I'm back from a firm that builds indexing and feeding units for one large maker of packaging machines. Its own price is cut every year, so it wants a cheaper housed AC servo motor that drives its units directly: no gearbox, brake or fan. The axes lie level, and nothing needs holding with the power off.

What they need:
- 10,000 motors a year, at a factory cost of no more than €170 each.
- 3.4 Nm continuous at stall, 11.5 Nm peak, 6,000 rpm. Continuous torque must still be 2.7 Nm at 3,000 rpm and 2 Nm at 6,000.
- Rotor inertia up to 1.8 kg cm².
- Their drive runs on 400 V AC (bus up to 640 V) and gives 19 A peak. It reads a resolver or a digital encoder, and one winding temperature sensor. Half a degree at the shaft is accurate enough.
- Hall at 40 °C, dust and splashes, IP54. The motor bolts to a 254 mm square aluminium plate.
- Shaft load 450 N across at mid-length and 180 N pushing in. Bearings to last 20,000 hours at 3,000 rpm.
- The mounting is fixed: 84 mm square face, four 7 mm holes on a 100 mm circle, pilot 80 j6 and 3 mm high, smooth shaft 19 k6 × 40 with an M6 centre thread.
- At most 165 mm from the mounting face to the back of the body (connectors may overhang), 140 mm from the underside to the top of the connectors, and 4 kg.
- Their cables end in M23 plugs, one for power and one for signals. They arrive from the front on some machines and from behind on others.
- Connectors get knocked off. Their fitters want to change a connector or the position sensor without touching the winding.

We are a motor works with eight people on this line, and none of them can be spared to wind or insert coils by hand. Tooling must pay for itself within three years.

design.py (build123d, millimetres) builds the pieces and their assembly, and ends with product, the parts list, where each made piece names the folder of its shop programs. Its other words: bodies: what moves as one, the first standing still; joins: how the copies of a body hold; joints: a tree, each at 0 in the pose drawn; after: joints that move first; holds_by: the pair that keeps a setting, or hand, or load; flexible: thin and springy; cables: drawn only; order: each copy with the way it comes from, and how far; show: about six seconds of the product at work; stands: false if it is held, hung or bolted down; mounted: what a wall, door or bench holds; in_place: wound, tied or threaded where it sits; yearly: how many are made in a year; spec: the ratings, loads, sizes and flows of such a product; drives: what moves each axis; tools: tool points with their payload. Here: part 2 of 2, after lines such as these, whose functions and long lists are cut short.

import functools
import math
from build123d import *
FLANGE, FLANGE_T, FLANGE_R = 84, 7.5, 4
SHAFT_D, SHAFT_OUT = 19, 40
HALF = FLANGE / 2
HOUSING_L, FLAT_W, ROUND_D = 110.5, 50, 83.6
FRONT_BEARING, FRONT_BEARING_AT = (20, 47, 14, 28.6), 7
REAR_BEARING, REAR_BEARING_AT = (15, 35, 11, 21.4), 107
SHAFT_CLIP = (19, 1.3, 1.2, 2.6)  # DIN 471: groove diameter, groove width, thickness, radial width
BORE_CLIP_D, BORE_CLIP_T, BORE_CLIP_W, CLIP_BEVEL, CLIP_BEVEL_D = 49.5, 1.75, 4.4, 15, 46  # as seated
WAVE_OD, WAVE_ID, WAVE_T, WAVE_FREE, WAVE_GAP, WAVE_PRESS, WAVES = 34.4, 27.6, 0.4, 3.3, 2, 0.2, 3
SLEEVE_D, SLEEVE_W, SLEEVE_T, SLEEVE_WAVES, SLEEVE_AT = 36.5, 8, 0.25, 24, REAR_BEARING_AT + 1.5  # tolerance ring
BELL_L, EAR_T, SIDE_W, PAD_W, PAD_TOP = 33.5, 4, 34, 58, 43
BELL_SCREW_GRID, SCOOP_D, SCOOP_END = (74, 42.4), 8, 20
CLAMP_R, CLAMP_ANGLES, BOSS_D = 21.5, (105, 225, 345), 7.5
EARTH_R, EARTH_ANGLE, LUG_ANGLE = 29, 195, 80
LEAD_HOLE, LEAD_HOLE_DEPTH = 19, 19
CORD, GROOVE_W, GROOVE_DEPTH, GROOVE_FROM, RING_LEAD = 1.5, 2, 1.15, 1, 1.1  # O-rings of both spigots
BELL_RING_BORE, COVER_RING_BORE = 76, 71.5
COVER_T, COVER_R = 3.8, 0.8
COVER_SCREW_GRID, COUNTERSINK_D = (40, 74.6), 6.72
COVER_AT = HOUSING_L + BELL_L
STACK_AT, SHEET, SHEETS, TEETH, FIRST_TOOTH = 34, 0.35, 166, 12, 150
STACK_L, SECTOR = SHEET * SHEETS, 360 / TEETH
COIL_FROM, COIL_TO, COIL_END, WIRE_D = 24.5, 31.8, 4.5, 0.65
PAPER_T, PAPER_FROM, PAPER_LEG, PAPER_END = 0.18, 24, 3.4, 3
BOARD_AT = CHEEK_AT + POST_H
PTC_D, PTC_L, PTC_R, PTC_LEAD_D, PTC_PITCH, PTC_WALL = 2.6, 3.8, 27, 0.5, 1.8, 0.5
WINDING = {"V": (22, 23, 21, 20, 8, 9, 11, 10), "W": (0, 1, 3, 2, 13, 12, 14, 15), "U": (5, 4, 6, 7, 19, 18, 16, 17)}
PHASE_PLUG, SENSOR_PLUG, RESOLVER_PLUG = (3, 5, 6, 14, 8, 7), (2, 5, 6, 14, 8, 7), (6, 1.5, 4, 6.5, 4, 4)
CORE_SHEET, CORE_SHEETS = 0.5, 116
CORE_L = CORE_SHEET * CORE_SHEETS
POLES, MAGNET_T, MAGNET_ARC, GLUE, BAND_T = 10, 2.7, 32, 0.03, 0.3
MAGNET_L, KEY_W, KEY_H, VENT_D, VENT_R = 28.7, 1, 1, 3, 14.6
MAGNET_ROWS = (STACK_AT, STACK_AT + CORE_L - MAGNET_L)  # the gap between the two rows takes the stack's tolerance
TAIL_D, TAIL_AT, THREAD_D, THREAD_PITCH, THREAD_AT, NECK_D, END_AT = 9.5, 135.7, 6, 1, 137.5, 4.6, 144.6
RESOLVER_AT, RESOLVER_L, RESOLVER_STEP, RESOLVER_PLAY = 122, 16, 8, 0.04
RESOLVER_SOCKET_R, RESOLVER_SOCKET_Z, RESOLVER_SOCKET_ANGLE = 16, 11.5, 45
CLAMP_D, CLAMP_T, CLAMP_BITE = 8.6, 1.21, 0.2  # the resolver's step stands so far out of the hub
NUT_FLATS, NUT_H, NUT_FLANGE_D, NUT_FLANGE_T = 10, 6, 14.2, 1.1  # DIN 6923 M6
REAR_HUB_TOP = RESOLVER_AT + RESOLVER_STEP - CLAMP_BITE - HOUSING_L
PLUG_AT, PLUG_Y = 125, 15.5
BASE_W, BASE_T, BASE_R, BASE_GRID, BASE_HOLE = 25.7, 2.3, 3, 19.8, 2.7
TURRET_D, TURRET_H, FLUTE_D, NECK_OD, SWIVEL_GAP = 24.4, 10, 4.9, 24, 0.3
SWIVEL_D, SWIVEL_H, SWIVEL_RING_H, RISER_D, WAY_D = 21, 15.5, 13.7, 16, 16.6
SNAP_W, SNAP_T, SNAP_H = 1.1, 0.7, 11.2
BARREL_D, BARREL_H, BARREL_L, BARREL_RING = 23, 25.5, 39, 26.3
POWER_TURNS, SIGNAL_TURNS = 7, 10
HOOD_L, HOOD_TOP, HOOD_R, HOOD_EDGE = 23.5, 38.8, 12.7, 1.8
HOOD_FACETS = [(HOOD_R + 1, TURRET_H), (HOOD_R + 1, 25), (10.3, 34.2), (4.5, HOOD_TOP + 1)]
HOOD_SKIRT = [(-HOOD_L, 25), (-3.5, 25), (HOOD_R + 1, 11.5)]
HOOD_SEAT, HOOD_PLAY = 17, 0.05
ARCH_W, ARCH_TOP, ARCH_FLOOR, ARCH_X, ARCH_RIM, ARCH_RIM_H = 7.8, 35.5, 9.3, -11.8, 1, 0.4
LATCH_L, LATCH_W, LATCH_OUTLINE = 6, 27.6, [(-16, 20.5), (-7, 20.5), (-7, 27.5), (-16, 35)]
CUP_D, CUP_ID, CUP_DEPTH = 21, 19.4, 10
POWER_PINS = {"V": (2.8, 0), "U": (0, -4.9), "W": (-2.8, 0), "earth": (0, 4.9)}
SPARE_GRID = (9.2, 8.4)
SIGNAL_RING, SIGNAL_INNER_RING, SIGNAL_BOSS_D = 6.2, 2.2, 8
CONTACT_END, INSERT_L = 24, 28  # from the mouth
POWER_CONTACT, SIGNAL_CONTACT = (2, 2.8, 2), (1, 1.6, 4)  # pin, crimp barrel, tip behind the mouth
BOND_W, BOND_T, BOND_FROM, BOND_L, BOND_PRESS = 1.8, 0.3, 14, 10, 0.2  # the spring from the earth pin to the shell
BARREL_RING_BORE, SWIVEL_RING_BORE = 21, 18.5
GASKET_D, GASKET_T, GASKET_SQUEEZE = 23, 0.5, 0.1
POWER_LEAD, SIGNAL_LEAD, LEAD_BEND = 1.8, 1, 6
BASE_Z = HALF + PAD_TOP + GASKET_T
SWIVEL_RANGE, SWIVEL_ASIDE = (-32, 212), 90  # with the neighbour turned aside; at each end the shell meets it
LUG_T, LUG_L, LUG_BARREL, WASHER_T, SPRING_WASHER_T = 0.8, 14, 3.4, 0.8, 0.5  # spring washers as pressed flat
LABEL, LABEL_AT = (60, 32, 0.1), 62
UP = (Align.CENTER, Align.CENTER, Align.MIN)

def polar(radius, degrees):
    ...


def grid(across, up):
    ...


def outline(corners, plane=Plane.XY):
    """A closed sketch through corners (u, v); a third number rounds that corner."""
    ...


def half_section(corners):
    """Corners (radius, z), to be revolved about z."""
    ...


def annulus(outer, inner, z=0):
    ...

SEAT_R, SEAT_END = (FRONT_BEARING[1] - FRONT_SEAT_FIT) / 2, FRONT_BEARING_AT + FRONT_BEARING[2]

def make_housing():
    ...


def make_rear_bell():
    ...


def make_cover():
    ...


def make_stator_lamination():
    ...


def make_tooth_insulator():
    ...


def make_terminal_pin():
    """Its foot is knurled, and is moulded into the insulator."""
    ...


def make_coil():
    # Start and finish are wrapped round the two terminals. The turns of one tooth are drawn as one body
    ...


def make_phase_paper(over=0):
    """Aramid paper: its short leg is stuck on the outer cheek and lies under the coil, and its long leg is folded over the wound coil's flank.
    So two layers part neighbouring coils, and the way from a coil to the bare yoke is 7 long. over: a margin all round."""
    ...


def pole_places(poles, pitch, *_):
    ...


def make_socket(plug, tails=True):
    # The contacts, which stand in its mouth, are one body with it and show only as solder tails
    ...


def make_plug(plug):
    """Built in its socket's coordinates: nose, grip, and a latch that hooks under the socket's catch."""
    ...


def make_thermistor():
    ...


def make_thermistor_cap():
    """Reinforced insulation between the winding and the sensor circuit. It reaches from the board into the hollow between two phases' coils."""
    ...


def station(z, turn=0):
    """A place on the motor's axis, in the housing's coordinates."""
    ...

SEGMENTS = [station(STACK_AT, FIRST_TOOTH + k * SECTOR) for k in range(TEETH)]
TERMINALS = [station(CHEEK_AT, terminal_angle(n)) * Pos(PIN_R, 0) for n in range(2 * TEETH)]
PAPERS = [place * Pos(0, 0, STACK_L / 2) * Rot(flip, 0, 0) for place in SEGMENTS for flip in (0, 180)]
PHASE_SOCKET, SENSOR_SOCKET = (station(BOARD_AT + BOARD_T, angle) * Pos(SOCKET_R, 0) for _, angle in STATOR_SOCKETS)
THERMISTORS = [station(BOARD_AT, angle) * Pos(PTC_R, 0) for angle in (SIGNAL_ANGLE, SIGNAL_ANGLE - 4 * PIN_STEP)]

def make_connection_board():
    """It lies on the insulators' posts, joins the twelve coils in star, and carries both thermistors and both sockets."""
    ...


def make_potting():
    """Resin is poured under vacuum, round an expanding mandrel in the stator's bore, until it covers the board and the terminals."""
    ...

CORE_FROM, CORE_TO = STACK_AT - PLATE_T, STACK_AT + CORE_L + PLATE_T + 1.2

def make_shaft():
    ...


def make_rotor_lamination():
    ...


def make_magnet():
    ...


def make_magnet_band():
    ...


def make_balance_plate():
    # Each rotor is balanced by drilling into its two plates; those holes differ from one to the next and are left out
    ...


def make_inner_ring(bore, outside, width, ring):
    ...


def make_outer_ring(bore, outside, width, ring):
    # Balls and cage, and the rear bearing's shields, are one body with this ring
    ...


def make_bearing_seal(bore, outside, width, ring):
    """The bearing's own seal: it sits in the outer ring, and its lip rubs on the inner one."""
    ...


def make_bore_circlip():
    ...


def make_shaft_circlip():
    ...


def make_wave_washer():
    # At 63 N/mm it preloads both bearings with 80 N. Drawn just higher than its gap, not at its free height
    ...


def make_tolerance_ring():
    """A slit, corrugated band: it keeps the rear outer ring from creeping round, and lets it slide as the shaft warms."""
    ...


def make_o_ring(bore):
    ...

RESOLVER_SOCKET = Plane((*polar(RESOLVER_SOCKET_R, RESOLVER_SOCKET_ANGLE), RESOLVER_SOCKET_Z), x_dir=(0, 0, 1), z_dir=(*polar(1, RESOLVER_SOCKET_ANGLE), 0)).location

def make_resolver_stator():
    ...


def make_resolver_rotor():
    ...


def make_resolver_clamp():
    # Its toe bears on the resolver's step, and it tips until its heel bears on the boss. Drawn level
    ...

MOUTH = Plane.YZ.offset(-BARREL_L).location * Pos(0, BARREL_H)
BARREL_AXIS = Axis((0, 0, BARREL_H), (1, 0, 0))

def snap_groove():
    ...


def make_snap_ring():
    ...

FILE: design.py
def make_connector_base():
    """The gasket lies in a recess, so that the plate is screwed metal to metal on the bare pad, and is earthed by it."""
    with BuildPart() as base:
        Cylinder(TURRET_D / 2, TURRET_H, align=UP)
        chamfer(base.edges().sort_by(Axis.Z)[-1], 0.3)
        with Locations(*grid(BASE_GRID, BASE_GRID)):
            Cylinder(FLUTE_D / 2, TURRET_H, align=UP, mode=Mode.SUBTRACT)
        with BuildSketch(Plane.XY.offset(-GASKET_T)):
            RectangleRounded(BASE_W, BASE_W, BASE_R)
            with Locations(*grid(BASE_GRID, BASE_GRID)):
                Circle(BASE_HOLE / 2, mode=Mode.SUBTRACT)
        extrude(amount=BASE_T + GASKET_T)
        with Locations((0, 0, -GASKET_T)):
            Cylinder(GASKET_D / 2 + 0.3, GASKET_T, align=UP, mode=Mode.SUBTRACT)
        Cylinder(SWIVEL_D / 2 - 0.04, SWIVEL_H, align=UP)
        extrude(annulus(TURRET_D, SWIVEL_D - 2 * GROOVE_DEPTH, SWIVEL_RING_H), GROOVE_W / 2, both=True, mode=Mode.SUBTRACT)
        extrude(snap_groove(), SNAP_T + 0.1, mode=Mode.SUBTRACT)
        Hole(RISER_D / 2)
    return base.part


@functools.cache
def hood_room():
    """All that lies above the seam between shell and hood."""
    with BuildPart() as room:
        extrude(outline([*HOOD_SKIRT, (HOOD_R + 1, HOOD_TOP + 1), (-HOOD_L, HOOD_TOP + 1)], Plane.XZ), BASE_W, both=True)
        Cylinder(NECK_OD / 2 + HOOD_PLAY, HOOD_SEAT, align=UP, mode=Mode.SUBTRACT)
    return room.part


@functools.cache
def lead_way():
    with BuildPart() as way:
        Cylinder(RISER_D / 2, BARREL_H + WAY_D / 2 + 0.5, align=UP)
        with Locations(MOUTH):
            Cylinder(WAY_D / 2, BARREL_L, align=UP)
    return way.part


def hood_facets(proud=0):
    half = [(u + proud, v) for u, v in HOOD_FACETS]
    return outline(half + [(-u, v) for u, v in half[::-1]], Plane.YZ)


def arch(side, margin=0):
    with BuildSketch(Plane.XZ.offset(side * ARCH_FLOOR)) as sketch:
        with Locations((ARCH_X, ARCH_TOP / 2)):
            SlotOverall(ARCH_TOP + 2 * margin, ARCH_W + 2 * margin, rotation=90)
    return sketch.sketch


def make_connector_hood():
    """The faceted cap. It is off while the leads are laid round the bend, and then latches between the shell's two lugs."""
    with BuildPart() as hood:
        with BuildSketch():
            with Locations((-BARREL_L / 2, 0)):
                SlotCenterToCenter(BARREL_L, 2 * HOOD_R)
        extrude(amount=HOOD_TOP)
        fillet(hood.edges().group_by(Axis.Z)[-1], HOOD_EDGE)
        extrude(hood_facets(), BARREL_L, both=True, mode=Mode.INTERSECT)
        for side in (1, -1):
            with BuildPart():
                extrude(arch(side, ARCH_RIM), side * (HOOD_R + ARCH_RIM_H - ARCH_FLOOR))
                extrude(hood_facets(ARCH_RIM_H), BARREL_L, both=True, mode=Mode.INTERSECT)
            extrude(arch(side), side * HOOD_R, mode=Mode.SUBTRACT)
        add(hood_room(), mode=Mode.INTERSECT)
        with Locations((5.5 - HOOD_L, 0, HOOD_TOP)):
            Box(2, 4, 3, mode=Mode.SUBTRACT)
        add(lead_way(), mode=Mode.SUBTRACT)
    return hood.part


def make_connector_shell(turns):
    """The angled shell that swivels: neck, threaded barrel along -x, and two lugs for the hood. Its bend is open from above."""
    barrel, neck, groove = BARREL_D / 2, NECK_OD / 2, BARREL_RING_BORE / 2
    with BuildPart() as shell:
        with Locations((0, 0, TURRET_H + SWIVEL_GAP)):
            Cylinder(neck, BARREL_H - TURRET_H + 1, align=UP)
        revolve(outline([(-BARREL_L, 0), (-BARREL_L, barrel - 0.2), (0.2 - BARREL_L, barrel), (-BARREL_RING - 1, barrel), (-BARREL_RING - 1, groove),
                         (1 - BARREL_RING, groove), (1 - BARREL_RING, neck + 0.4), (-HOOD_L, neck + 0.4), (-HOOD_L, neck - 0.2), (0, neck - 0.2), (0, 0)],
                        Plane.XY.offset(BARREL_H)), BARREL_AXIS)
        # The M23 x 1 thread for the cable plug's nut, as shallow rings
        for z in [BARREL_L - BARREL_RING - 2 - n for n in range(turns)]:
            vee = half_section([(barrel - 0.1, z), (barrel + 0.01, z - 0.49), (barrel + 0.5, z), (barrel + 0.01, z + 0.49)])
            revolve(MOUTH * vee, BARREL_AXIS, mode=Mode.SUBTRACT)
        add(hood_room(), mode=Mode.SUBTRACT)
        with BuildPart():
            with BuildSketch():
                with Locations(*[(ARCH_X, side * (LATCH_W / 2 + ARCH_FLOOR) / 2) for side in (1, -1)]):
                    RectangleRounded(LATCH_L, LATCH_W / 2 - ARCH_FLOOR, 1.2)
            extrude(amount=HOOD_TOP)
            extrude(outline(LATCH_OUTLINE, Plane.XZ), BASE_W, both=True, mode=Mode.INTERSECT)
        # The swivel's socket, the way for the leads, and the insert's seat
        Cylinder(SWIVEL_D / 2, SWIVEL_H, align=UP, mode=Mode.SUBTRACT)
        extrude(snap_groove(), SNAP_T + 0.1, mode=Mode.SUBTRACT)
        add(lead_way(), mode=Mode.SUBTRACT)
        with Locations(MOUTH):
            Cylinder(CUP_D / 2, CUP_DEPTH + 0.8, align=UP, mode=Mode.SUBTRACT)
    return shell.part


SIGNAL_PLACES = [polar(SIGNAL_RING, 250 + 40 * k) for k in range(9)] + [polar(SIGNAL_INNER_RING, 90 + 120 * k) for k in range(3)]
SIGNAL_PINS = SIGNAL_PLACES[:8]
INSERT_SECTION = [(CUP_ID / 2, 0), (CUP_D / 2, 0), (CUP_D / 2, CUP_DEPTH + 0.8), (WAY_D / 2, CUP_DEPTH + 0.8), (WAY_D / 2, INSERT_L),
                  (0, INSERT_L), (0, CUP_DEPTH), (CUP_ID / 2, CUP_DEPTH)]


def make_power_insert():
    with BuildPart() as insert:
        revolve(half_section(INSERT_SECTION), Axis.Z)
        extrude(annulus(BARREL_D - 1, CUP_ID), -0.4)
        with Locations(*POWER_PINS.values()):
            Hole(POWER_CONTACT[1] / 2)
        with Locations(*grid(*SPARE_GRID)):
            Hole(SIGNAL_CONTACT[1] / 2)
        with Locations((*POWER_PINS["earth"], BOND_FROM)):
            Box(BOND_W + 0.1, WAY_D / 2, BOND_L, align=(Align.CENTER, Align.MIN, Align.MIN), mode=Mode.SUBTRACT)
    return insert.part


def make_earth_spring():
    """A bowed leaf in the insert's slot: its feet stand on the earth pin and its crown presses on the shell, which it earths at any swivel angle."""
    foot, crown = POWER_PINS["earth"][1] + POWER_CONTACT[1] / 2, WAY_D / 2 + BOND_PRESS - BOND_T
    line = [(v, BOND_FROM + part * BOND_L) for v, part in ((foot, 0), (foot, 0.15), (crown, 0.4), (crown, 0.6), (foot, 0.85), (foot, 1))]
    with BuildPart() as spring:
        extrude(outline(line + [(v + BOND_T, z) for v, z in line[::-1]], Plane.YZ), BOND_W / 2, both=True)
    return spring.part


def make_feedback_insert():
    with BuildPart() as insert:
        revolve(half_section(INSERT_SECTION), Axis.Z)
        revolve(half_section([(0, CUP_DEPTH / 2), (SIGNAL_BOSS_D / 2, CUP_DEPTH / 2, 0.5), (SIGNAL_BOSS_D / 2, CUP_DEPTH), (0, CUP_DEPTH)]), Axis.Z)
        with Locations(*SIGNAL_PLACES):
            Hole(SIGNAL_CONTACT[1] / 2)
    return insert.part


def make_contact(pin, barrel, tip):
    with BuildPart() as contact:
        revolve(half_section([(0, tip), (pin / 2, tip, 0.4 * pin), (pin / 2, CUP_DEPTH), (barrel / 2, CUP_DEPTH), (barrel / 2, CONTACT_END), (0, CONTACT_END)]), Axis.Z)
    return contact.part


def make_connector_gasket():
    with BuildPart() as gasket:
        extrude(annulus(GASKET_D, LEAD_HOLE), GASKET_T + GASKET_SQUEEZE)
    return gasket.part


# ---------------------------------------------------------------- fasteners and small parts

def socket_screw(thread, length, head, key, socket_depth):
    """head: its half section, from the shank round to the axis."""
    with BuildPart() as screw:
        revolve(half_section([(0, -length), (0.38 * thread, -length), (thread / 2, 0.12 * thread - length), *head]), Axis.Z)
        with BuildSketch(Plane.XY.offset(head[-1][1])):
            RegularPolygon(key / 2, 6, major_radius=False)
        extrude(amount=-socket_depth, mode=Mode.SUBTRACT)
    return screw.part


def make_cap_screw(thread, length, head_d, key):
    return socket_screw(thread, length, [(thread / 2, 0), (head_d / 2, 0), (head_d / 2, thread, 0.1 * thread), (0, thread)], key, 0.55 * thread)


def make_button_screw(thread, length, head_d, head_h, key):
    dome = [(head_d / 2, 0.15 * head_h), (0.33 * head_d, head_h, 0.25 * head_d), (0, head_h)]
    return socket_screw(thread, length, [(thread / 2, 0), (head_d / 2, 0), *dome], key, 0.6 * head_h)


def make_countersunk_screw(thread, length, head_d, key):
    return socket_screw(thread, length, [(thread / 2, (thread - head_d) / 2), (head_d / 2, 0), (0, 0)], key, 0.44 * thread)


def make_resolver_nut():
    bore, flats = THREAD_D / 2, NUT_FLATS / 2
    with BuildPart() as nut:
        with BuildSketch():
            RegularPolygon(flats, 6, major_radius=False)
        extrude(amount=NUT_H)
        revolve(half_section([(bore, 0), (flats + 2, 0), (flats + 2, NUT_H - 1.2), (flats - 0.1, NUT_H), (bore, NUT_H)]), Axis.Z, mode=Mode.INTERSECT)
        revolve(half_section([(bore, 0), (NUT_FLANGE_D / 2, 0), (NUT_FLANGE_D / 2, NUT_FLANGE_T), (bore, NUT_FLANGE_T + 1.4)]), Axis.Z)
    return nut.part


def make_washer(outside, bore, thickness):
    with BuildPart() as washer:
        extrude(annulus(outside, bore), thickness)
    return washer.part


def make_earth_lug():
    with BuildPart() as lug:
        with BuildSketch():
            Circle(4)
            Rectangle(LUG_L, LUG_BARREL - 1, align=(Align.MIN, Align.CENTER))
            Circle(2.15, mode=Mode.SUBTRACT)
        extrude(amount=LUG_T)
        with Locations(Location((LUG_L, 0, LUG_BARREL / 2 + 0.1), (0, -90, 0))):
            Cylinder(LUG_BARREL / 2, LUG_L / 2, align=UP)
            Cylinder(POWER_LEAD / 2, LUG_L / 2, align=UP, mode=Mode.SUBTRACT)
    return lug.part


def make_rating_label():
    with BuildPart() as label:
        with BuildSketch():
            RectangleRounded(*LABEL[:2], 2)
        extrude(amount=LABEL[2])
    return label.part


# ---------------------------------------------------------------- assembly

MOTOR = Pos(0, 0, HALF) * Plane.YZ.location
POWER, FEEDBACK = Pos(PLUG_AT, -PLUG_Y, BASE_Z), Pos(PLUG_AT, PLUG_Y, BASE_Z)
EARTH = MOTOR * Pos(*polar(EARTH_R, EARTH_ANGLE), HOUSING_L + REAR_HUB_TOP) * Rot(0, 0, LUG_ANGLE)
CLAMPS = [MOTOR * station(RESOLVER_AT + RESOLVER_STEP, a) * Pos(CLAMP_R, 0) for a in CLAMP_ANGLES]
RESOLVER_PLUG_PLACE = station(RESOLVER_AT) * RESOLVER_SOCKET
RING_BACK = GROOVE_FROM + GROOVE_W / 2

if __name__ == "__main__":
    stator_lamination, insulator, coil, terminal = make_stator_lamination(), make_tooth_insulator(), make_coil(), make_terminal_pin()
    paper, hood = make_phase_paper(), make_connector_hood()
    thermistor, thermistor_cap = make_thermistor(), make_thermistor_cap()
    rotor_lamination, magnet, balance_plate = make_rotor_lamination(), make_magnet(), make_balance_plate()
    bearing_seal, resolver_clamp = make_bearing_seal(*FRONT_BEARING), make_resolver_clamp()
    base, gasket, snap_ring = make_connector_base(), make_connector_gasket(), make_snap_ring()
    power_pin, feedback_pin = make_contact(*POWER_CONTACT), make_contact(*SIGNAL_CONTACT)
    barrel_ring, swivel_ring = make_o_ring(BARREL_RING_BORE), make_o_ring(SWIVEL_RING_BORE)
    bell_screw, connector_screw = make_button_screw(4, 12, 7.6, 2.2, 2.5), make_button_screw(2.5, 6, 4.7, 1.4, 1.5)
    cover_screw, clamp_screw = make_countersunk_screw(3, 10, 6.72, 2), make_cap_screw(3, 8, 5.5, 2.5)
    clamp_washer = make_washer(7, 3.2, SPRING_WASHER_T)
    assembly = Compound(children=[
        MOTOR * make_housing(),  # Housing-1
        MOTOR * station(HOUSING_L) * make_rear_bell(),  # Rear bell-1
        MOTOR * station(COVER_AT) * make_cover(),  # Cover-1
        *[MOTOR * place * station(n * SHEET) * stator_lamination for place in SEGMENTS for n in range(SHEETS)],  # Stator lamination
        *[MOTOR * place * insulator for place in SEGMENTS],  # Tooth insulator
        *[MOTOR * place * coil for place in SEGMENTS],  # Stator coil
        *[MOTOR * place * terminal for place in TERMINALS],  # Terminal pin
        *[MOTOR * place * paper for place in PAPERS],  # Phase paper
        MOTOR * station(BOARD_AT) * make_connection_board(),  # Connection board-1
        *[MOTOR * place * thermistor for place in THERMISTORS],  # Thermistor
        *[MOTOR * place * thermistor_cap for place in THERMISTORS],  # Thermistor cap
        MOTOR * PHASE_SOCKET * make_socket(PHASE_PLUG),  # Phase socket-1
        MOTOR * PHASE_SOCKET * make_plug(PHASE_PLUG),  # Phase plug-1
        MOTOR * SENSOR_SOCKET * make_socket(SENSOR_PLUG),  # Sensor socket-1
        MOTOR * SENSOR_SOCKET * make_plug(SENSOR_PLUG),  # Sensor plug-1
        MOTOR * make_potting(),  # Potting-1
        MOTOR * make_shaft(),  # Shaft-1
        *[MOTOR * station(STACK_AT + n * CORE_SHEET) * rotor_lamination for n in range(CORE_SHEETS)],  # Rotor lamination
        *[MOTOR * station(z, n * 360 / POLES) * magnet for z in MAGNET_ROWS for n in range(POLES)],  # Rotor magnet
        MOTOR * station(STACK_AT) * make_magnet_band(),  # Magnet band-1
        *[MOTOR * station(z) * balance_plate for z in (CORE_FROM, STACK_AT + CORE_L)],  # Balance plate
        MOTOR * station(FRONT_BEARING_AT) * make_inner_ring(*FRONT_BEARING),  # Front bearing inner-1
        MOTOR * station(FRONT_BEARING_AT) * make_outer_ring(*FRONT_BEARING),  # Front bearing outer-1
        *[MOTOR * station(z) * Rot(flip, 0, 0) * bearing_seal for z, flip in ((FRONT_BEARING_AT, 0), (SEAT_END, 180))],  # Bearing seal
        MOTOR * station(FRONT_BEARING_AT - BORE_CLIP_T) * make_bore_circlip(),  # Bore circlip-1
        MOTOR * station(FRONT_BEARING_AT - SHAFT_CLIP[2]) * make_shaft_circlip(),  # Shaft circlip-1
        MOTOR * station(REAR_BEARING_AT) * make_inner_ring(*REAR_BEARING),  # Rear bearing inner-1
        MOTOR * station(REAR_BEARING_AT) * make_outer_ring(*REAR_BEARING),  # Rear bearing outer-1
        MOTOR * station(REAR_BEARING_AT + REAR_BEARING[2] - WAVE_PRESS / 2) * make_wave_washer(),  # Wave washer-1
        MOTOR * station(SLEEVE_AT) * make_tolerance_ring(),  # Tolerance ring-1
        MOTOR * station(HOUSING_L - RING_BACK) * make_o_ring(BELL_RING_BORE),  # Bell O-ring-1
        MOTOR * station(COVER_AT - RING_BACK) * make_o_ring(COVER_RING_BORE),  # Cover O-ring-1
        *[MOTOR * Pos(u, v, HOUSING_L + EAR_T) * bell_screw for u, v in grid(*BELL_SCREW_GRID)],  # Bell screw
        *[MOTOR * Pos(u, v, COVER_AT + COVER_T) * cover_screw for u, v in grid(*COVER_SCREW_GRID)],  # Cover screw
        MOTOR * station(RESOLVER_AT) * make_resolver_stator(),  # Resolver stator-1
        MOTOR * station(RESOLVER_AT) * make_resolver_rotor(),  # Resolver rotor-1
        MOTOR * RESOLVER_PLUG_PLACE * make_plug(RESOLVER_PLUG),  # Resolver plug-1
        MOTOR * station(RESOLVER_AT + RESOLVER_L) * make_resolver_nut(),  # Resolver nut-1
        *[place * resolver_clamp for place in CLAMPS],  # Resolver clamp
        *[place * station(CLAMP_T) * clamp_washer for place in CLAMPS],  # Clamp spring washer
        *[place * station(CLAMP_T + SPRING_WASHER_T) * clamp_screw for place in CLAMPS],  # Clamp screw
        EARTH * make_earth_lug(),  # Earth lug-1
        EARTH * station(LUG_T) * make_washer(9, 4.3, WASHER_T),  # Earth washer-1
        EARTH * station(LUG_T + WASHER_T) * make_washer(9, 4.3, SPRING_WASHER_T),  # Earth spring washer-1
        EARTH * station(LUG_T + WASHER_T + SPRING_WASHER_T) * make_cap_screw(4, 8, 7, 3),  # Earth screw-1
        POWER * base,  # Power connector base-1
        POWER * make_connector_shell(POWER_TURNS),  # Power connector shell-1
        POWER * MOUTH * make_power_insert(),  # Power insert-1
        *[POWER * MOUTH * Pos(u, v) * power_pin for u, v in POWER_PINS.values()],  # Power pin
        POWER * MOUTH * make_earth_spring(),  # Earth spring-1
        POWER * hood,  # Power connector hood-1
        FEEDBACK * base,  # Feedback connector base-1
        FEEDBACK * make_connector_shell(SIGNAL_TURNS),  # Feedback connector shell-1
        FEEDBACK * MOUTH * make_feedback_insert(),  # Feedback insert-1
        *[FEEDBACK * MOUTH * Pos(u, v) * feedback_pin for u, v in SIGNAL_PINS],  # Feedback pin
        FEEDBACK * hood,  # Feedback connector hood-1
        *[place * MOUTH * station(BARREL_L - BARREL_RING) * barrel_ring for place in (POWER, FEEDBACK)],  # Barrel O-ring
        *[place * station(SWIVEL_RING_H) * swivel_ring for place in (POWER, FEEDBACK)],  # Swivel O-ring
        *[place * station(SNAP_H) * snap_ring for place in (POWER, FEEDBACK)],  # Swivel snap ring
        *[place * station(-GASKET_T - GASKET_SQUEEZE / 2) * gasket for place in (POWER, FEEDBACK)],  # Connector gasket
        *[place * Pos(u, v, BASE_T) * connector_screw for place in (POWER, FEEDBACK) for u, v in grid(BASE_GRID, BASE_GRID)],  # Connector screw
        Location((LABEL_AT, HALF, HALF), (-90, 0, 0)) * make_rating_label(),  # Rating label-1
    ])


# ---------------------------------------------------------------- leads

REARWARD, FORWARD, UPWARD = [1, 0, 0], [-1, 0, 0], [0, 0, 1]


def radial(angle):
    return [0, *polar(1, angle)]


def out_of_plug(place, plug, pole):
    """Where that pole's lead leaves the plug's back."""
    return list((MOTOR * place * Pos(*pole_places(*plug)[pole], plug[3] + plug[5])).position)


def up_to_pin(body, y, pin):
    """A lead's way up the connector's neck and round the bend, to the back of its pin. The higher the pin, the further back the lead rises."""
    x, y, z = PLUG_AT + 0.6 * pin[1], y + pin[0], BASE_Z + BARREL_H + pin[1]
    return [["frame", [x, y, BASE_Z + BASE_T], UPWARD], [body, [x, y, z - LEAD_BEND], UPWARD], [body, [x - LEAD_BEND, y, z], FORWARD],
            [body, [PLUG_AT - BARREL_L + CONTACT_END, y, z], FORWARD]]


def phase_lead(pole, phase):
    x, y, z = start = out_of_plug(PHASE_SOCKET, PHASE_PLUG, pole)
    bow = LEAD_BEND + 1
    return [["frame", start, REARWARD], ["frame", [x + bow, y, z + bow], UPWARD], *up_to_pin("power head", -PLUG_Y, POWER_PINS[phase])]


def earth_lead():
    x, y, z = end = list((EARTH * Pos(LUG_L - 2, 0, LUG_BARREL / 2 + 0.1)).position)
    return [["frame", end, radial(LUG_ANGLE)], ["frame", [x + 1, -PLUG_Y - 2.5, z + 22], radial(LUG_ANGLE - 10)], *up_to_pin("power head", -PLUG_Y, POWER_PINS["earth"])]


def thermistor_lead(pole):
    x, y, z = start = out_of_plug(SENSOR_SOCKET, SENSOR_PLUG, pole)
    return [["frame", start, REARWARD], ["frame", [x + 4, y + 3, z + 3], radial(45)], *up_to_pin("feedback head", PLUG_Y, SIGNAL_PINS[1 - pole])]


def resolver_lead(pole):
    pin = SIGNAL_PINS[2 + pole]
    return [["frame", out_of_plug(RESOLVER_PLUG_PLACE, RESOLVER_PLUG, RESOLVER_PLUG[0] - 1 - pole), radial(RESOLVER_SOCKET_ANGLE)],
            ["frame", [PLUG_AT + 2.5 + 0.9 * pin[1], PLUG_Y + 6.5 - 1.5 * pole, BASE_Z - 14 + 0.6 * pole], [-1.2, -0.3, 1]], *up_to_pin("feedback head", PLUG_Y, pin)]


# ---------------------------------------------------------------- joins and order

def copies(name, count, first=0):
    return [f"{name}-{first + n + 1}" for n in range(count)]


def put(names, way, travel):
    return {"put": names, "from": way, "travel": travel}


def pin_name(n):
    return f"Terminal pin-{n + 1}"


STACKS = [copies("Stator lamination", SHEETS, k * SHEETS) for k in range(TEETH)]
CORE = copies("Rotor lamination", CORE_SHEETS)
MAGNETS = copies("Rotor magnet", POLES * len(MAGNET_ROWS))


def segment_joins(k):
    # The laminations are bonded by their baked varnish, and each tongue locks in the next segment. Noses and potting key the ring to the housing's stops.
    sheets, insulator, coil = STACKS[k], f"Tooth insulator-{k + 1}", f"Stator coil-{k + 1}"
    return [*[[a, b, "glue"] for a, b in zip(sheets, sheets[1:])], *[[insulator, sheet, "overmould"] for sheet in sheets],
            [coil, insulator, "tie"], [coil, "Potting-1", "glue"], *[[paper, insulator, "glue"] for paper in copies("Phase paper", 2, 2 * k)],
            *[join for n in (2 * k, 2 * k + 1) for join in ([insulator, pin_name(n), "overmould"], [coil, pin_name(n), "solder"])]]


def segment_steps(k):
    return {"group": f"segment {k + 1}", "steps": [
        {"put": STACKS[k][:1]}, *[put([sheet], REARWARD, 3) for sheet in STACKS[k][1:]],
        put([f"Tooth insulator-{k + 1}"], REARWARD, 70),
        put([pin_name(2 * k), pin_name(2 * k + 1)], REARWARD, 10),
        *[put([paper], radial(FIRST_TOOTH + k * SECTOR + side), 10) for paper, side in zip(copies("Phase paper", 2, 2 * k), (90, -90))],
        {"put": [f"Stator coil-{k + 1}"], "in_place": "wound"}]}


def connector_steps(name, n, pins, springs=()):
    # Each harness is made on the bench: the crimped pins click into the loose insert from behind, the insert goes into the mouth with its leads trailing,
    # these are laid round the open bend and down the neck, the hood is latched on, and the plugs go on their far ends. Plugs and lug pass the pad's hole.
    return [{"group": f"{name} contacts", "steps": [
                {"put": [f"{name} insert-1"]}, put(copies(f"{name} pin", pins), REARWARD, 30), *[put([spring], UPWARD, 10) for spring in springs]]},
            {"group": f"{name} head", "steps": [
                {"put": [f"{name} connector shell-1"]}, put([f"Barrel O-ring-{n}"], FORWARD, 20),
                put([f"@{name} contacts"], FORWARD, 35), put([f"{name} connector hood-1"], UPWARD, 30)]},
            put([f"Connector gasket-{n}"], UPWARD, 35), put([f"{name} connector base-1"], UPWARD, 50),
            put([f"Swivel snap ring-{n}"], UPWARD, 60), put([f"Swivel O-ring-{n}"], UPWARD, 65), put(copies("Connector screw", 4, 4 * n - 4), UPWARD, 70)]


POWER_PLUG = "M23 angled swivelling power receptacle, 8 places, 630 V 30 A"
FEEDBACK_PLUG = "M23 angled swivelling signal receptacle, 12 places"
RESOLVER = "frameless resolver, size 15, two-pole, 7 V 10 kHz, with keyed plug"
PHASE_PAIR = "keyed latching wire-to-board connector, 3 poles, pitch 5, 630 V 20 A, 155 C"
SENSOR_PAIR = "keyed latching wire-to-board connector, 2 poles, pitch 5, 155 C"

product = {
    "name": "AC servo motor, 84 mm flange",
    "yearly": 10000,
    "pieces": {
        "Housing": {"folder": "housing", "material": "aluminium A380", "finish": "black paint", "inside": "aluminium"},
        "Rear bell": {"folder": "rear_bell", "material": "aluminium A380", "finish": "black paint"},
        "Cover": {"folder": "cover", "material": "aluminium A380", "finish": "black paint"},
        "Stator lamination": {"folder": "stator_lamination", "material": "electrical steel M270-35A", "finish": "steel"},
        "Tooth insulator": {"folder": "tooth_insulator", "material": "PPS-GF40", "finish": "#d8cfb4 plastic"},
        "Terminal pin": {"folder": "terminal_pin", "material": "brass C260", "finish": "tin"},
        "Connection board": {"folder": "connection_board", "material": "FR4", "finish": "green plastic"},
        "Shaft": {"folder": "shaft", "material": "steel C45", "finish": "steel"},
        "Rotor lamination": {"folder": "rotor_lamination", "material": "electrical steel M400-50A", "finish": "steel"},
        "Balance plate": {"folder": "balance_plate", "material": "brass C260", "finish": "brass"},
        "Resolver clamp": {"folder": "resolver_clamp", "material": "stainless spring steel 301", "finish": "stainless steel"},
        "Stator coil": {"bought": f"enamelled copper wire {WIRE_D}, class H, 39 turns", "material": "copper", "finish": "copper", "grams": 17.3},
        "Phase paper": {"bought": f"aramid insulating paper {PAPER_T}, class H, cut and creased", "finish": "#e8dcb0 plastic", "grams": 0.13},
        "Thermistor": {"bought": "PTC thermistor 155 C, DIN 44081", "finish": "blue plastic", "grams": 0.05},
        "Thermistor cap": {"bought": f"silicone insulating end cap, bore {PTC_D}, wall {PTC_WALL}, 4 kV", "material": "silicone", "finish": "white rubber", "grams": 0.03},
        "Phase socket": {"bought": PHASE_PAIR, "finish": "white plastic", "grams": 2},
        "Phase plug": {"bought": PHASE_PAIR, "finish": "white plastic", "grams": 2},
        "Sensor socket": {"bought": SENSOR_PAIR, "finish": "white plastic", "grams": 1.4},
        "Sensor plug": {"bought": SENSOR_PAIR, "finish": "white plastic", "grams": 1.4},
        "Potting": {"bought": "heat-conducting epoxy potting resin, class F", "material": "epoxy", "finish": "#3a4a52 plastic", "grams": 150},
        "Rotor magnet": {"bought": f"NdFeB arc magnet N38SH, {MAGNET_L} x 11.7 x {MAGNET_T}", "finish": "nickel", "grams": 6.4},
        "Magnet band": {"bought": "glass tape 0.08 in epoxy, three layers", "finish": "#c9c08a plastic", "grams": 4},
        "Front bearing inner": {"bought": "BEARING 6204", "grams": 32},
        "Front bearing outer": {"bought": "BEARING 6204", "grams": 73},
        "Bearing seal": {"bought": "seal disc of bearing 6204-2RS", "material": "rubber FKM", "finish": "#c23a1c rubber", "grams": 0.4},
        "Rear bearing inner": {"bought": "BEARING 6202", "grams": 14},
        "Rear bearing outer": {"bought": "BEARING 6202", "grams": 31},
        "Tolerance ring": {"bought": "tolerance ring 35 x 8, sliding grade, 25 N", "material": "stainless spring steel 301", "finish": "stainless steel", "flexible": True, "grams": 1.8},
        "Bore circlip": {"bought": "bevelled internal circlip 47 x 1.75, 15 degrees", "material": "spring steel", "finish": "blackened steel", "flexible": True, "grams": 7},
        "Shaft circlip": {"bought": "circlip DIN 471 20 x 1.2", "material": "spring steel", "finish": "blackened steel", "flexible": True, "grams": 1.3},
        "Wave washer": {"bought": f"wave spring washer {WAVE_OD} x {WAVE_ID} x {WAVE_T}, free height {WAVE_FREE}",
                        "material": "spring steel", "finish": "blackened steel", "flexible": True, "grams": 1},
        "Bell O-ring": {"bought": f"ORING {BELL_RING_BORE}x{CORD}", "material": "rubber FKM"},
        "Cover O-ring": {"bought": f"ORING {COVER_RING_BORE}x{CORD}", "material": "rubber FKM"},
        "Barrel O-ring": {"bought": f"ORING {BARREL_RING_BORE}x{CORD}", "material": "rubber FKM"},
        "Swivel O-ring": {"bought": f"ORING {SWIVEL_RING_BORE}x{CORD}", "material": "rubber FKM"},
        "Bell screw": {"bought": "ISO7380 M4x12", "finish": "blackened steel"},
        "Cover screw": {"bought": "ISO10642 M3x10", "finish": "blackened steel"},
        "Clamp screw": {"bought": "ISO4762 M3x8"},
        "Earth screw": {"bought": "ISO4762 M4x8"},
        "Earth washer": {"bought": "ISO7089 M4"},
        "Earth spring washer": {"bought": "DIN137 M4"},
        "Clamp spring washer": {"bought": "DIN137 M3"},
        "Earth lug": {"bought": "crimp ring terminal M4, 1 mm2", "material": "copper", "finish": "tin", "grams": 0.7},
        "Connector screw": {"bought": "ISO7380 M2.5x6", "finish": "blackened steel"},
        "Resolver nut": {"bought": "serrated flange nut DIN 6923 M6", "finish": "zinc steel", "grams": 3.4,
                         "threads": [{"male": False, "d": THREAD_D, "pitch": THREAD_PITCH, "from": [0, 0, 0], "to": [0, 0, NUT_H]}]},
        "Resolver stator": {"bought": RESOLVER, "finish": "steel", "grams": 48},
        "Resolver rotor": {"bought": RESOLVER, "finish": "steel", "grams": 22},
        "Resolver plug": {"bought": RESOLVER, "finish": "white plastic", "grams": 0.4},
        "Power connector base": {"bought": POWER_PLUG, "material": "zinc", "finish": "chrome", "grams": 24},
        "Power connector shell": {"bought": POWER_PLUG, "material": "zinc", "finish": "chrome", "grams": 28},

        "Power connector hood": {"bought": POWER_PLUG, "material": "zinc", "finish": "chrome", "grams": 22},
        "Earth spring": {"bought": POWER_PLUG, "material": "phosphor bronze", "finish": "nickel", "flexible": True, "grams": 0.05},
        "Power insert": {"bought": POWER_PLUG, "material": "PA6-GF30 V0", "finish": "#8c1c10 plastic", "grams": 4},
        "Power pin": {"bought": POWER_PLUG, "material": "brass C360", "finish": "gold", "grams": 0.8},
        "Feedback connector base": {"bought": FEEDBACK_PLUG, "material": "zinc", "finish": "chrome", "grams": 24},
        "Feedback connector shell": {"bought": FEEDBACK_PLUG, "material": "zinc", "finish": "chrome", "grams": 28},
        "Feedback connector hood": {"bought": FEEDBACK_PLUG, "material": "zinc", "finish": "chrome", "grams": 22},
        "Feedback insert": {"bought": FEEDBACK_PLUG, "material": "PBT-GF30 V0", "finish": "#b4ac6c plastic", "grams": 4},
        "Feedback pin": {"bought": FEEDBACK_PLUG, "material": "brass C360", "finish": "gold", "grams": 0.3},
        "Swivel snap ring": {"bought": "snap ring 21 x 0.7", "material": "spring steel", "finish": "steel", "flexible": True, "grams": 0.4},
        "Connector gasket": {"bought": "flat sealing ring 19 x 23 x 0.6", "material": "rubber FKM", "finish": "black rubber", "grams": 0.15},
        "Rating label": {"bought": "self-adhesive polyester label 60 x 32", "material": "PET", "finish": "light grey plastic", "grams": 0.3},
    },
    "bodies": {
        "frame": ["Housing-1"],
        "rotor": ["Shaft-1", *CORE, *MAGNETS, "Magnet band-1", *copies("Balance plate", 2), "Front bearing inner-1", "Rear bearing inner-1",
                  "Shaft circlip-1", "Resolver rotor-1", "Resolver nut-1"],
        "power head": ["Power connector shell-1", "Power connector hood-1", "Power insert-1", "Earth spring-1", *copies("Power pin", len(POWER_PINS)), "Barrel O-ring-1"],
        "feedback head": ["Feedback connector shell-1", "Feedback connector hood-1", "Feedback insert-1", *copies("Feedback pin", len(SIGNAL_PINS)), "Barrel O-ring-2"],
    },
    "joins": [
        *[join for k in range(TEETH) for join in segment_joins(k)],
        *[[name, "Connection board-1", "solder"] for name in (*copies("Terminal pin", 2 * TEETH), "Phase socket-1", "Sensor socket-1", *copies("Thermistor", 2))],
        ["Phase plug-1", "Phase socket-1", "snap"], ["Sensor plug-1", "Sensor socket-1", "snap"], ["Resolver plug-1", "Resolver stator-1", "snap"],
        *[[cap, bead_name, "press"] for cap, bead_name in zip(copies("Thermistor cap", 2), copies("Thermistor", 2))],
        ["Potting-1", "Housing-1", "glue"], ["Connection board-1", "Potting-1", "glue"], ["Rating label-1", "Housing-1", "glue"],
        *[[a, b, "glue"] for a, b in zip(CORE, CORE[1:])],  # baked varnish makes the core one pack
        *[[name, "Shaft-1", "press"] for name in (*CORE, *copies("Balance plate", 2), "Front bearing inner-1", "Rear bearing inner-1")],
        *[[name, other, "glue"] for n, name in enumerate(MAGNETS) for other in ("Magnet band-1", f"Balance plate-{n // POLES + 1}")],
        ["Swivel snap ring-1", "Power connector base-1", "snap"], ["Swivel snap ring-2", "Feedback connector base-1", "snap"],
        ["Front bearing outer-1", "Housing-1", "press"], ["Front bearing outer-1", "Housing-1", "glue"],  # retaining compound for 180 C
        ["Tolerance ring-1", "Rear bell-1", "press"],
        ["Rear bearing outer-1", "Tolerance ring-1", "press"],  # a light spring grip, in which the ring still slides endwise
        *[[name, "Front bearing outer-1", "press"] for name in copies("Bearing seal", 2)],
        # Thread locker, medium strength
        *[[name, "Housing-1", "glue"] for name in copies("Bell screw", 4)], ["Resolver nut-1", "Shaft-1", "glue"],
        *[[name, "Rear bell-1", "glue"] for name in (*copies("Cover screw", 4), *copies("Connector screw", 8))],
    ],
    "joints": [
        {"name": "shaft", "type": "hinge", "on": "frame", "moves": "rotor", "at": [0, 0, HALF], "axis": REARWARD},
        {"name": "power swivel", "type": "hinge", "on": "frame", "moves": "power head", "at": [PLUG_AT, -PLUG_Y, BASE_Z + SWIVEL_RING_H], "axis": [0, 0, 1],
         "range": SWIVEL_RANGE, "after": {"feedback swivel": SWIVEL_ASIDE}, "holds_by": ["Swivel O-ring-1", "Power connector shell-1"]},
        {"name": "feedback swivel", "type": "hinge", "on": "frame", "moves": "feedback head", "at": [PLUG_AT, PLUG_Y, BASE_Z + SWIVEL_RING_H], "axis": [0, 0, -1],
         "range": SWIVEL_RANGE, "after": {"power swivel": SWIVEL_ASIDE}, "holds_by": ["Swivel O-ring-2", "Feedback connector shell-1"]},
    ],
    # All twelve coils drive all twenty magnets, directly; one of each is named
    # Rated is the continuous stall torque, warm: 4.6 A, 117 W, a rise of 94 K at 0.8 K/W on the standard 254 mm plate. Speed is the mechanical limit.
    # Iron loss and drag take up to 65 W of the 125 W that a rise of 100 K allows, so 3.0 Nm is continuous at 3000 rpm and 2.4 Nm at 6000.
    "drives": [{"joint": "shaft", "by": ["Stator coil-1", "Rotor magnet-1"], "rated": 3.4, "peak": 11.5, "speed": 36000, "brake": False}],
    "tools": [{"on": "Shaft-1", "at": [-SHAFT_OUT / 2, 0, HALF], "payload_kg": 45}],  # a motor has no payload; this is its radial load, 450 N
    # Supply and signals come from the external drive, which fuses, limits and stops the motor (safe torque off). There is no brake or fan.
    #   U, V, W: the drive's inverter, 400 V AC (bus to 640 V), 4.6 A, 19 A peak; power pins 1 to 3, 1 mm2 leads to the phase plug, then the board
    #   Earth: power pin 4, 1 mm2 lead to the lug in the rear bell; its spring earths the shell, and bare joint faces earth housing, cover and both bases
    #   Resolver: excitation 7 V 10 kHz 50 mA, sine and cosine to the drive's feedback input; feedback pins 3 to 8, 0.14 mm2 leads to the resolver plug
    #   Thermistors, two in series: the drive's sensor input, 2.5 V 2 mA; feedback pins 1 and 2, 0.14 mm2 leads to the sensor plug, then the board
    # The plugs are mated from the open rear. Each lead has 20 more for that and for the swivel, which lies as a loop under the cover and is left out
    "cables": [
        *[{"d": POWER_LEAD, "finish": f"{colour} plastic", "through": phase_lead(pole, phase)}
          for pole, (phase, colour) in enumerate(zip(WINDING, ("brown", "blue", "#7040a0")))],
        {"d": POWER_LEAD, "finish": "#7fb020 plastic", "through": earth_lead()},
        *[{"d": SIGNAL_LEAD, "finish": "white plastic", "through": thermistor_lead(n)} for n in range(2)],
        *[{"d": SIGNAL_LEAD, "finish": f"{colour} plastic", "through": resolver_lead(n)} for n, colour in enumerate(("red", "black", "yellow", "blue", "orange", "grey"))],
    ],
    "order": [
        *[segment_steps(k) for k in range(TEETH)],
        {"group": "board", "steps": [
            {"put": ["Connection board-1"]}, put(["Phase socket-1", "Sensor socket-1"], REARWARD, 10),
            put(copies("Thermistor", 2), FORWARD, 10), put(copies("Thermistor cap", 2), FORWARD, 10)]},
        {"group": "stator", "steps": [
            {"put": ["@segment 1"]}, *[put([f"@segment {k + 1}"], REARWARD, 80) for k in range(1, TEETH)], put(["@board"], REARWARD, 15)]},
        {"group": "core", "steps": [  # stacked on an arbor and on two pins through the vents, which line up the keys; then baked
            {"put": CORE[:1]}, *[put([sheet], REARWARD, 3) for sheet in CORE[1:]]]},
        {"group": "rotor", "steps": [
            {"put": ["Shaft-1"]}, *[put([name], REARWARD, 115) for name in ("Balance plate-1", "@core", "Balance plate-2")],
            *[put(MAGNETS[n::POLES], radial(n * 360 / POLES), 15) for n in range(POLES)],
            {"put": ["Magnet band-1"], "in_place": "wound"},
            put(["Rear bearing inner-1", "Rear bearing outer-1"], REARWARD, 45)]},
        {"group": "front bearing", "steps": [  # it is bought with its seals fitted
            {"put": ["Front bearing inner-1", "Front bearing outer-1"]}, put(["Bearing seal-1"], FORWARD, 5), put(["Bearing seal-2"], REARWARD, 5)]},
        {"group": "bell", "steps": [
            {"put": ["Rear bell-1"]}, put(["Bell O-ring-1", "Wave washer-1"], FORWARD, 25), put(["Tolerance ring-1"], FORWARD, 20)]},
        {"group": "cover", "steps": [{"put": ["Cover-1"]}, put(["Cover O-ring-1"], FORWARD, 15)]},
        {"put": ["Housing-1"]},
        put(["@stator"], REARWARD, 90),  # on an expanding mandrel, sockets up, into the housing at 180 C, which then has 0.17 of play
        {"put": ["Potting-1"], "in_place": "poured"},
        put(["@front bearing"], FORWARD, 50), put(["Bore circlip-1"], FORWARD, 70),
        put(["@rotor"], REARWARD, 300), put(["Shaft circlip-1"], FORWARD, 85),
        put(["@bell"], REARWARD, 450),
        *[{"put": [name], "path": [[12.5, 0, 0], [0, math.copysign(20, u), 0]]} for name, (u, _) in zip(copies("Bell screw", 4), grid(*BELL_SCREW_GRID))],
        put(["Resolver stator-1", "Resolver rotor-1"], REARWARD, 490), put(["Resolver nut-1"], REARWARD, 505),
        put([*copies("Resolver clamp", 3), "Earth lug-1"], REARWARD, 505), put(["Earth washer-1"], REARWARD, 510),
        put([*copies("Clamp spring washer", 3), "Earth spring washer-1"], REARWARD, 515),
        put([*copies("Clamp screw", 3), "Earth screw-1"], REARWARD, 520),  # the resolver's stator is turned to its zero first
        *connector_steps("Power", 1, len(POWER_PINS), ["Earth spring-1"]), *connector_steps("Feedback", 2, len(SIGNAL_PINS)),
        put(["@Power head"], UPWARD, 80), put(["@Feedback head"], UPWARD, 80),
        put(["Phase plug-1", "Sensor plug-1"], REARWARD, 40),
        {"put": ["Resolver plug-1"], "path": [[0, *polar(RESOLVER_PLUG[4] + 1, RESOLVER_SOCKET_ANGLE)], [20, 0, 0]]},
        put(["@cover"], REARWARD, 560), put(copies("Cover screw", 4), REARWARD, 580),
        put(["Rating label-1"], [0, 1, 0], 10),
    ],
    "show": [{"move": {"power swivel": 90, "feedback swivel": 90}, "seconds": 1}, {"move": {"power swivel": 0, "feedback swivel": 0}, "seconds": 1},
             {"move": {"shaft": 90}, "seconds": 0.5}, {"move": {"shaft": 1080}, "seconds": 2, "steady": True}, {"move": {"shaft": 0}, "seconds": 1.5}],
    "stands": False,
    "mounted": ["Housing-1"],
    "spec": {"size": [SHAFT_OUT + COVER_AT + COVER_T, FLANGE, BASE_Z + HOOD_TOP], "grams": 3390, "volts": 400, "ip": 54,
             "mates": [["Housing-1", "PCD 100"], ["Shaft-1", "M6"]],
             "loads": [{"on": "Shaft-1", "newtons": 450, "way": [0, 0, -1], "at": [-SHAFT_OUT / 2, 0, HALF]},
                       {"on": "Shaft-1", "newtons": 180, "way": REARWARD, "at": [-SHAFT_OUT, 0, HALF]},
                       {"joint": "shaft", "newton_metres": 11.5}]},
}
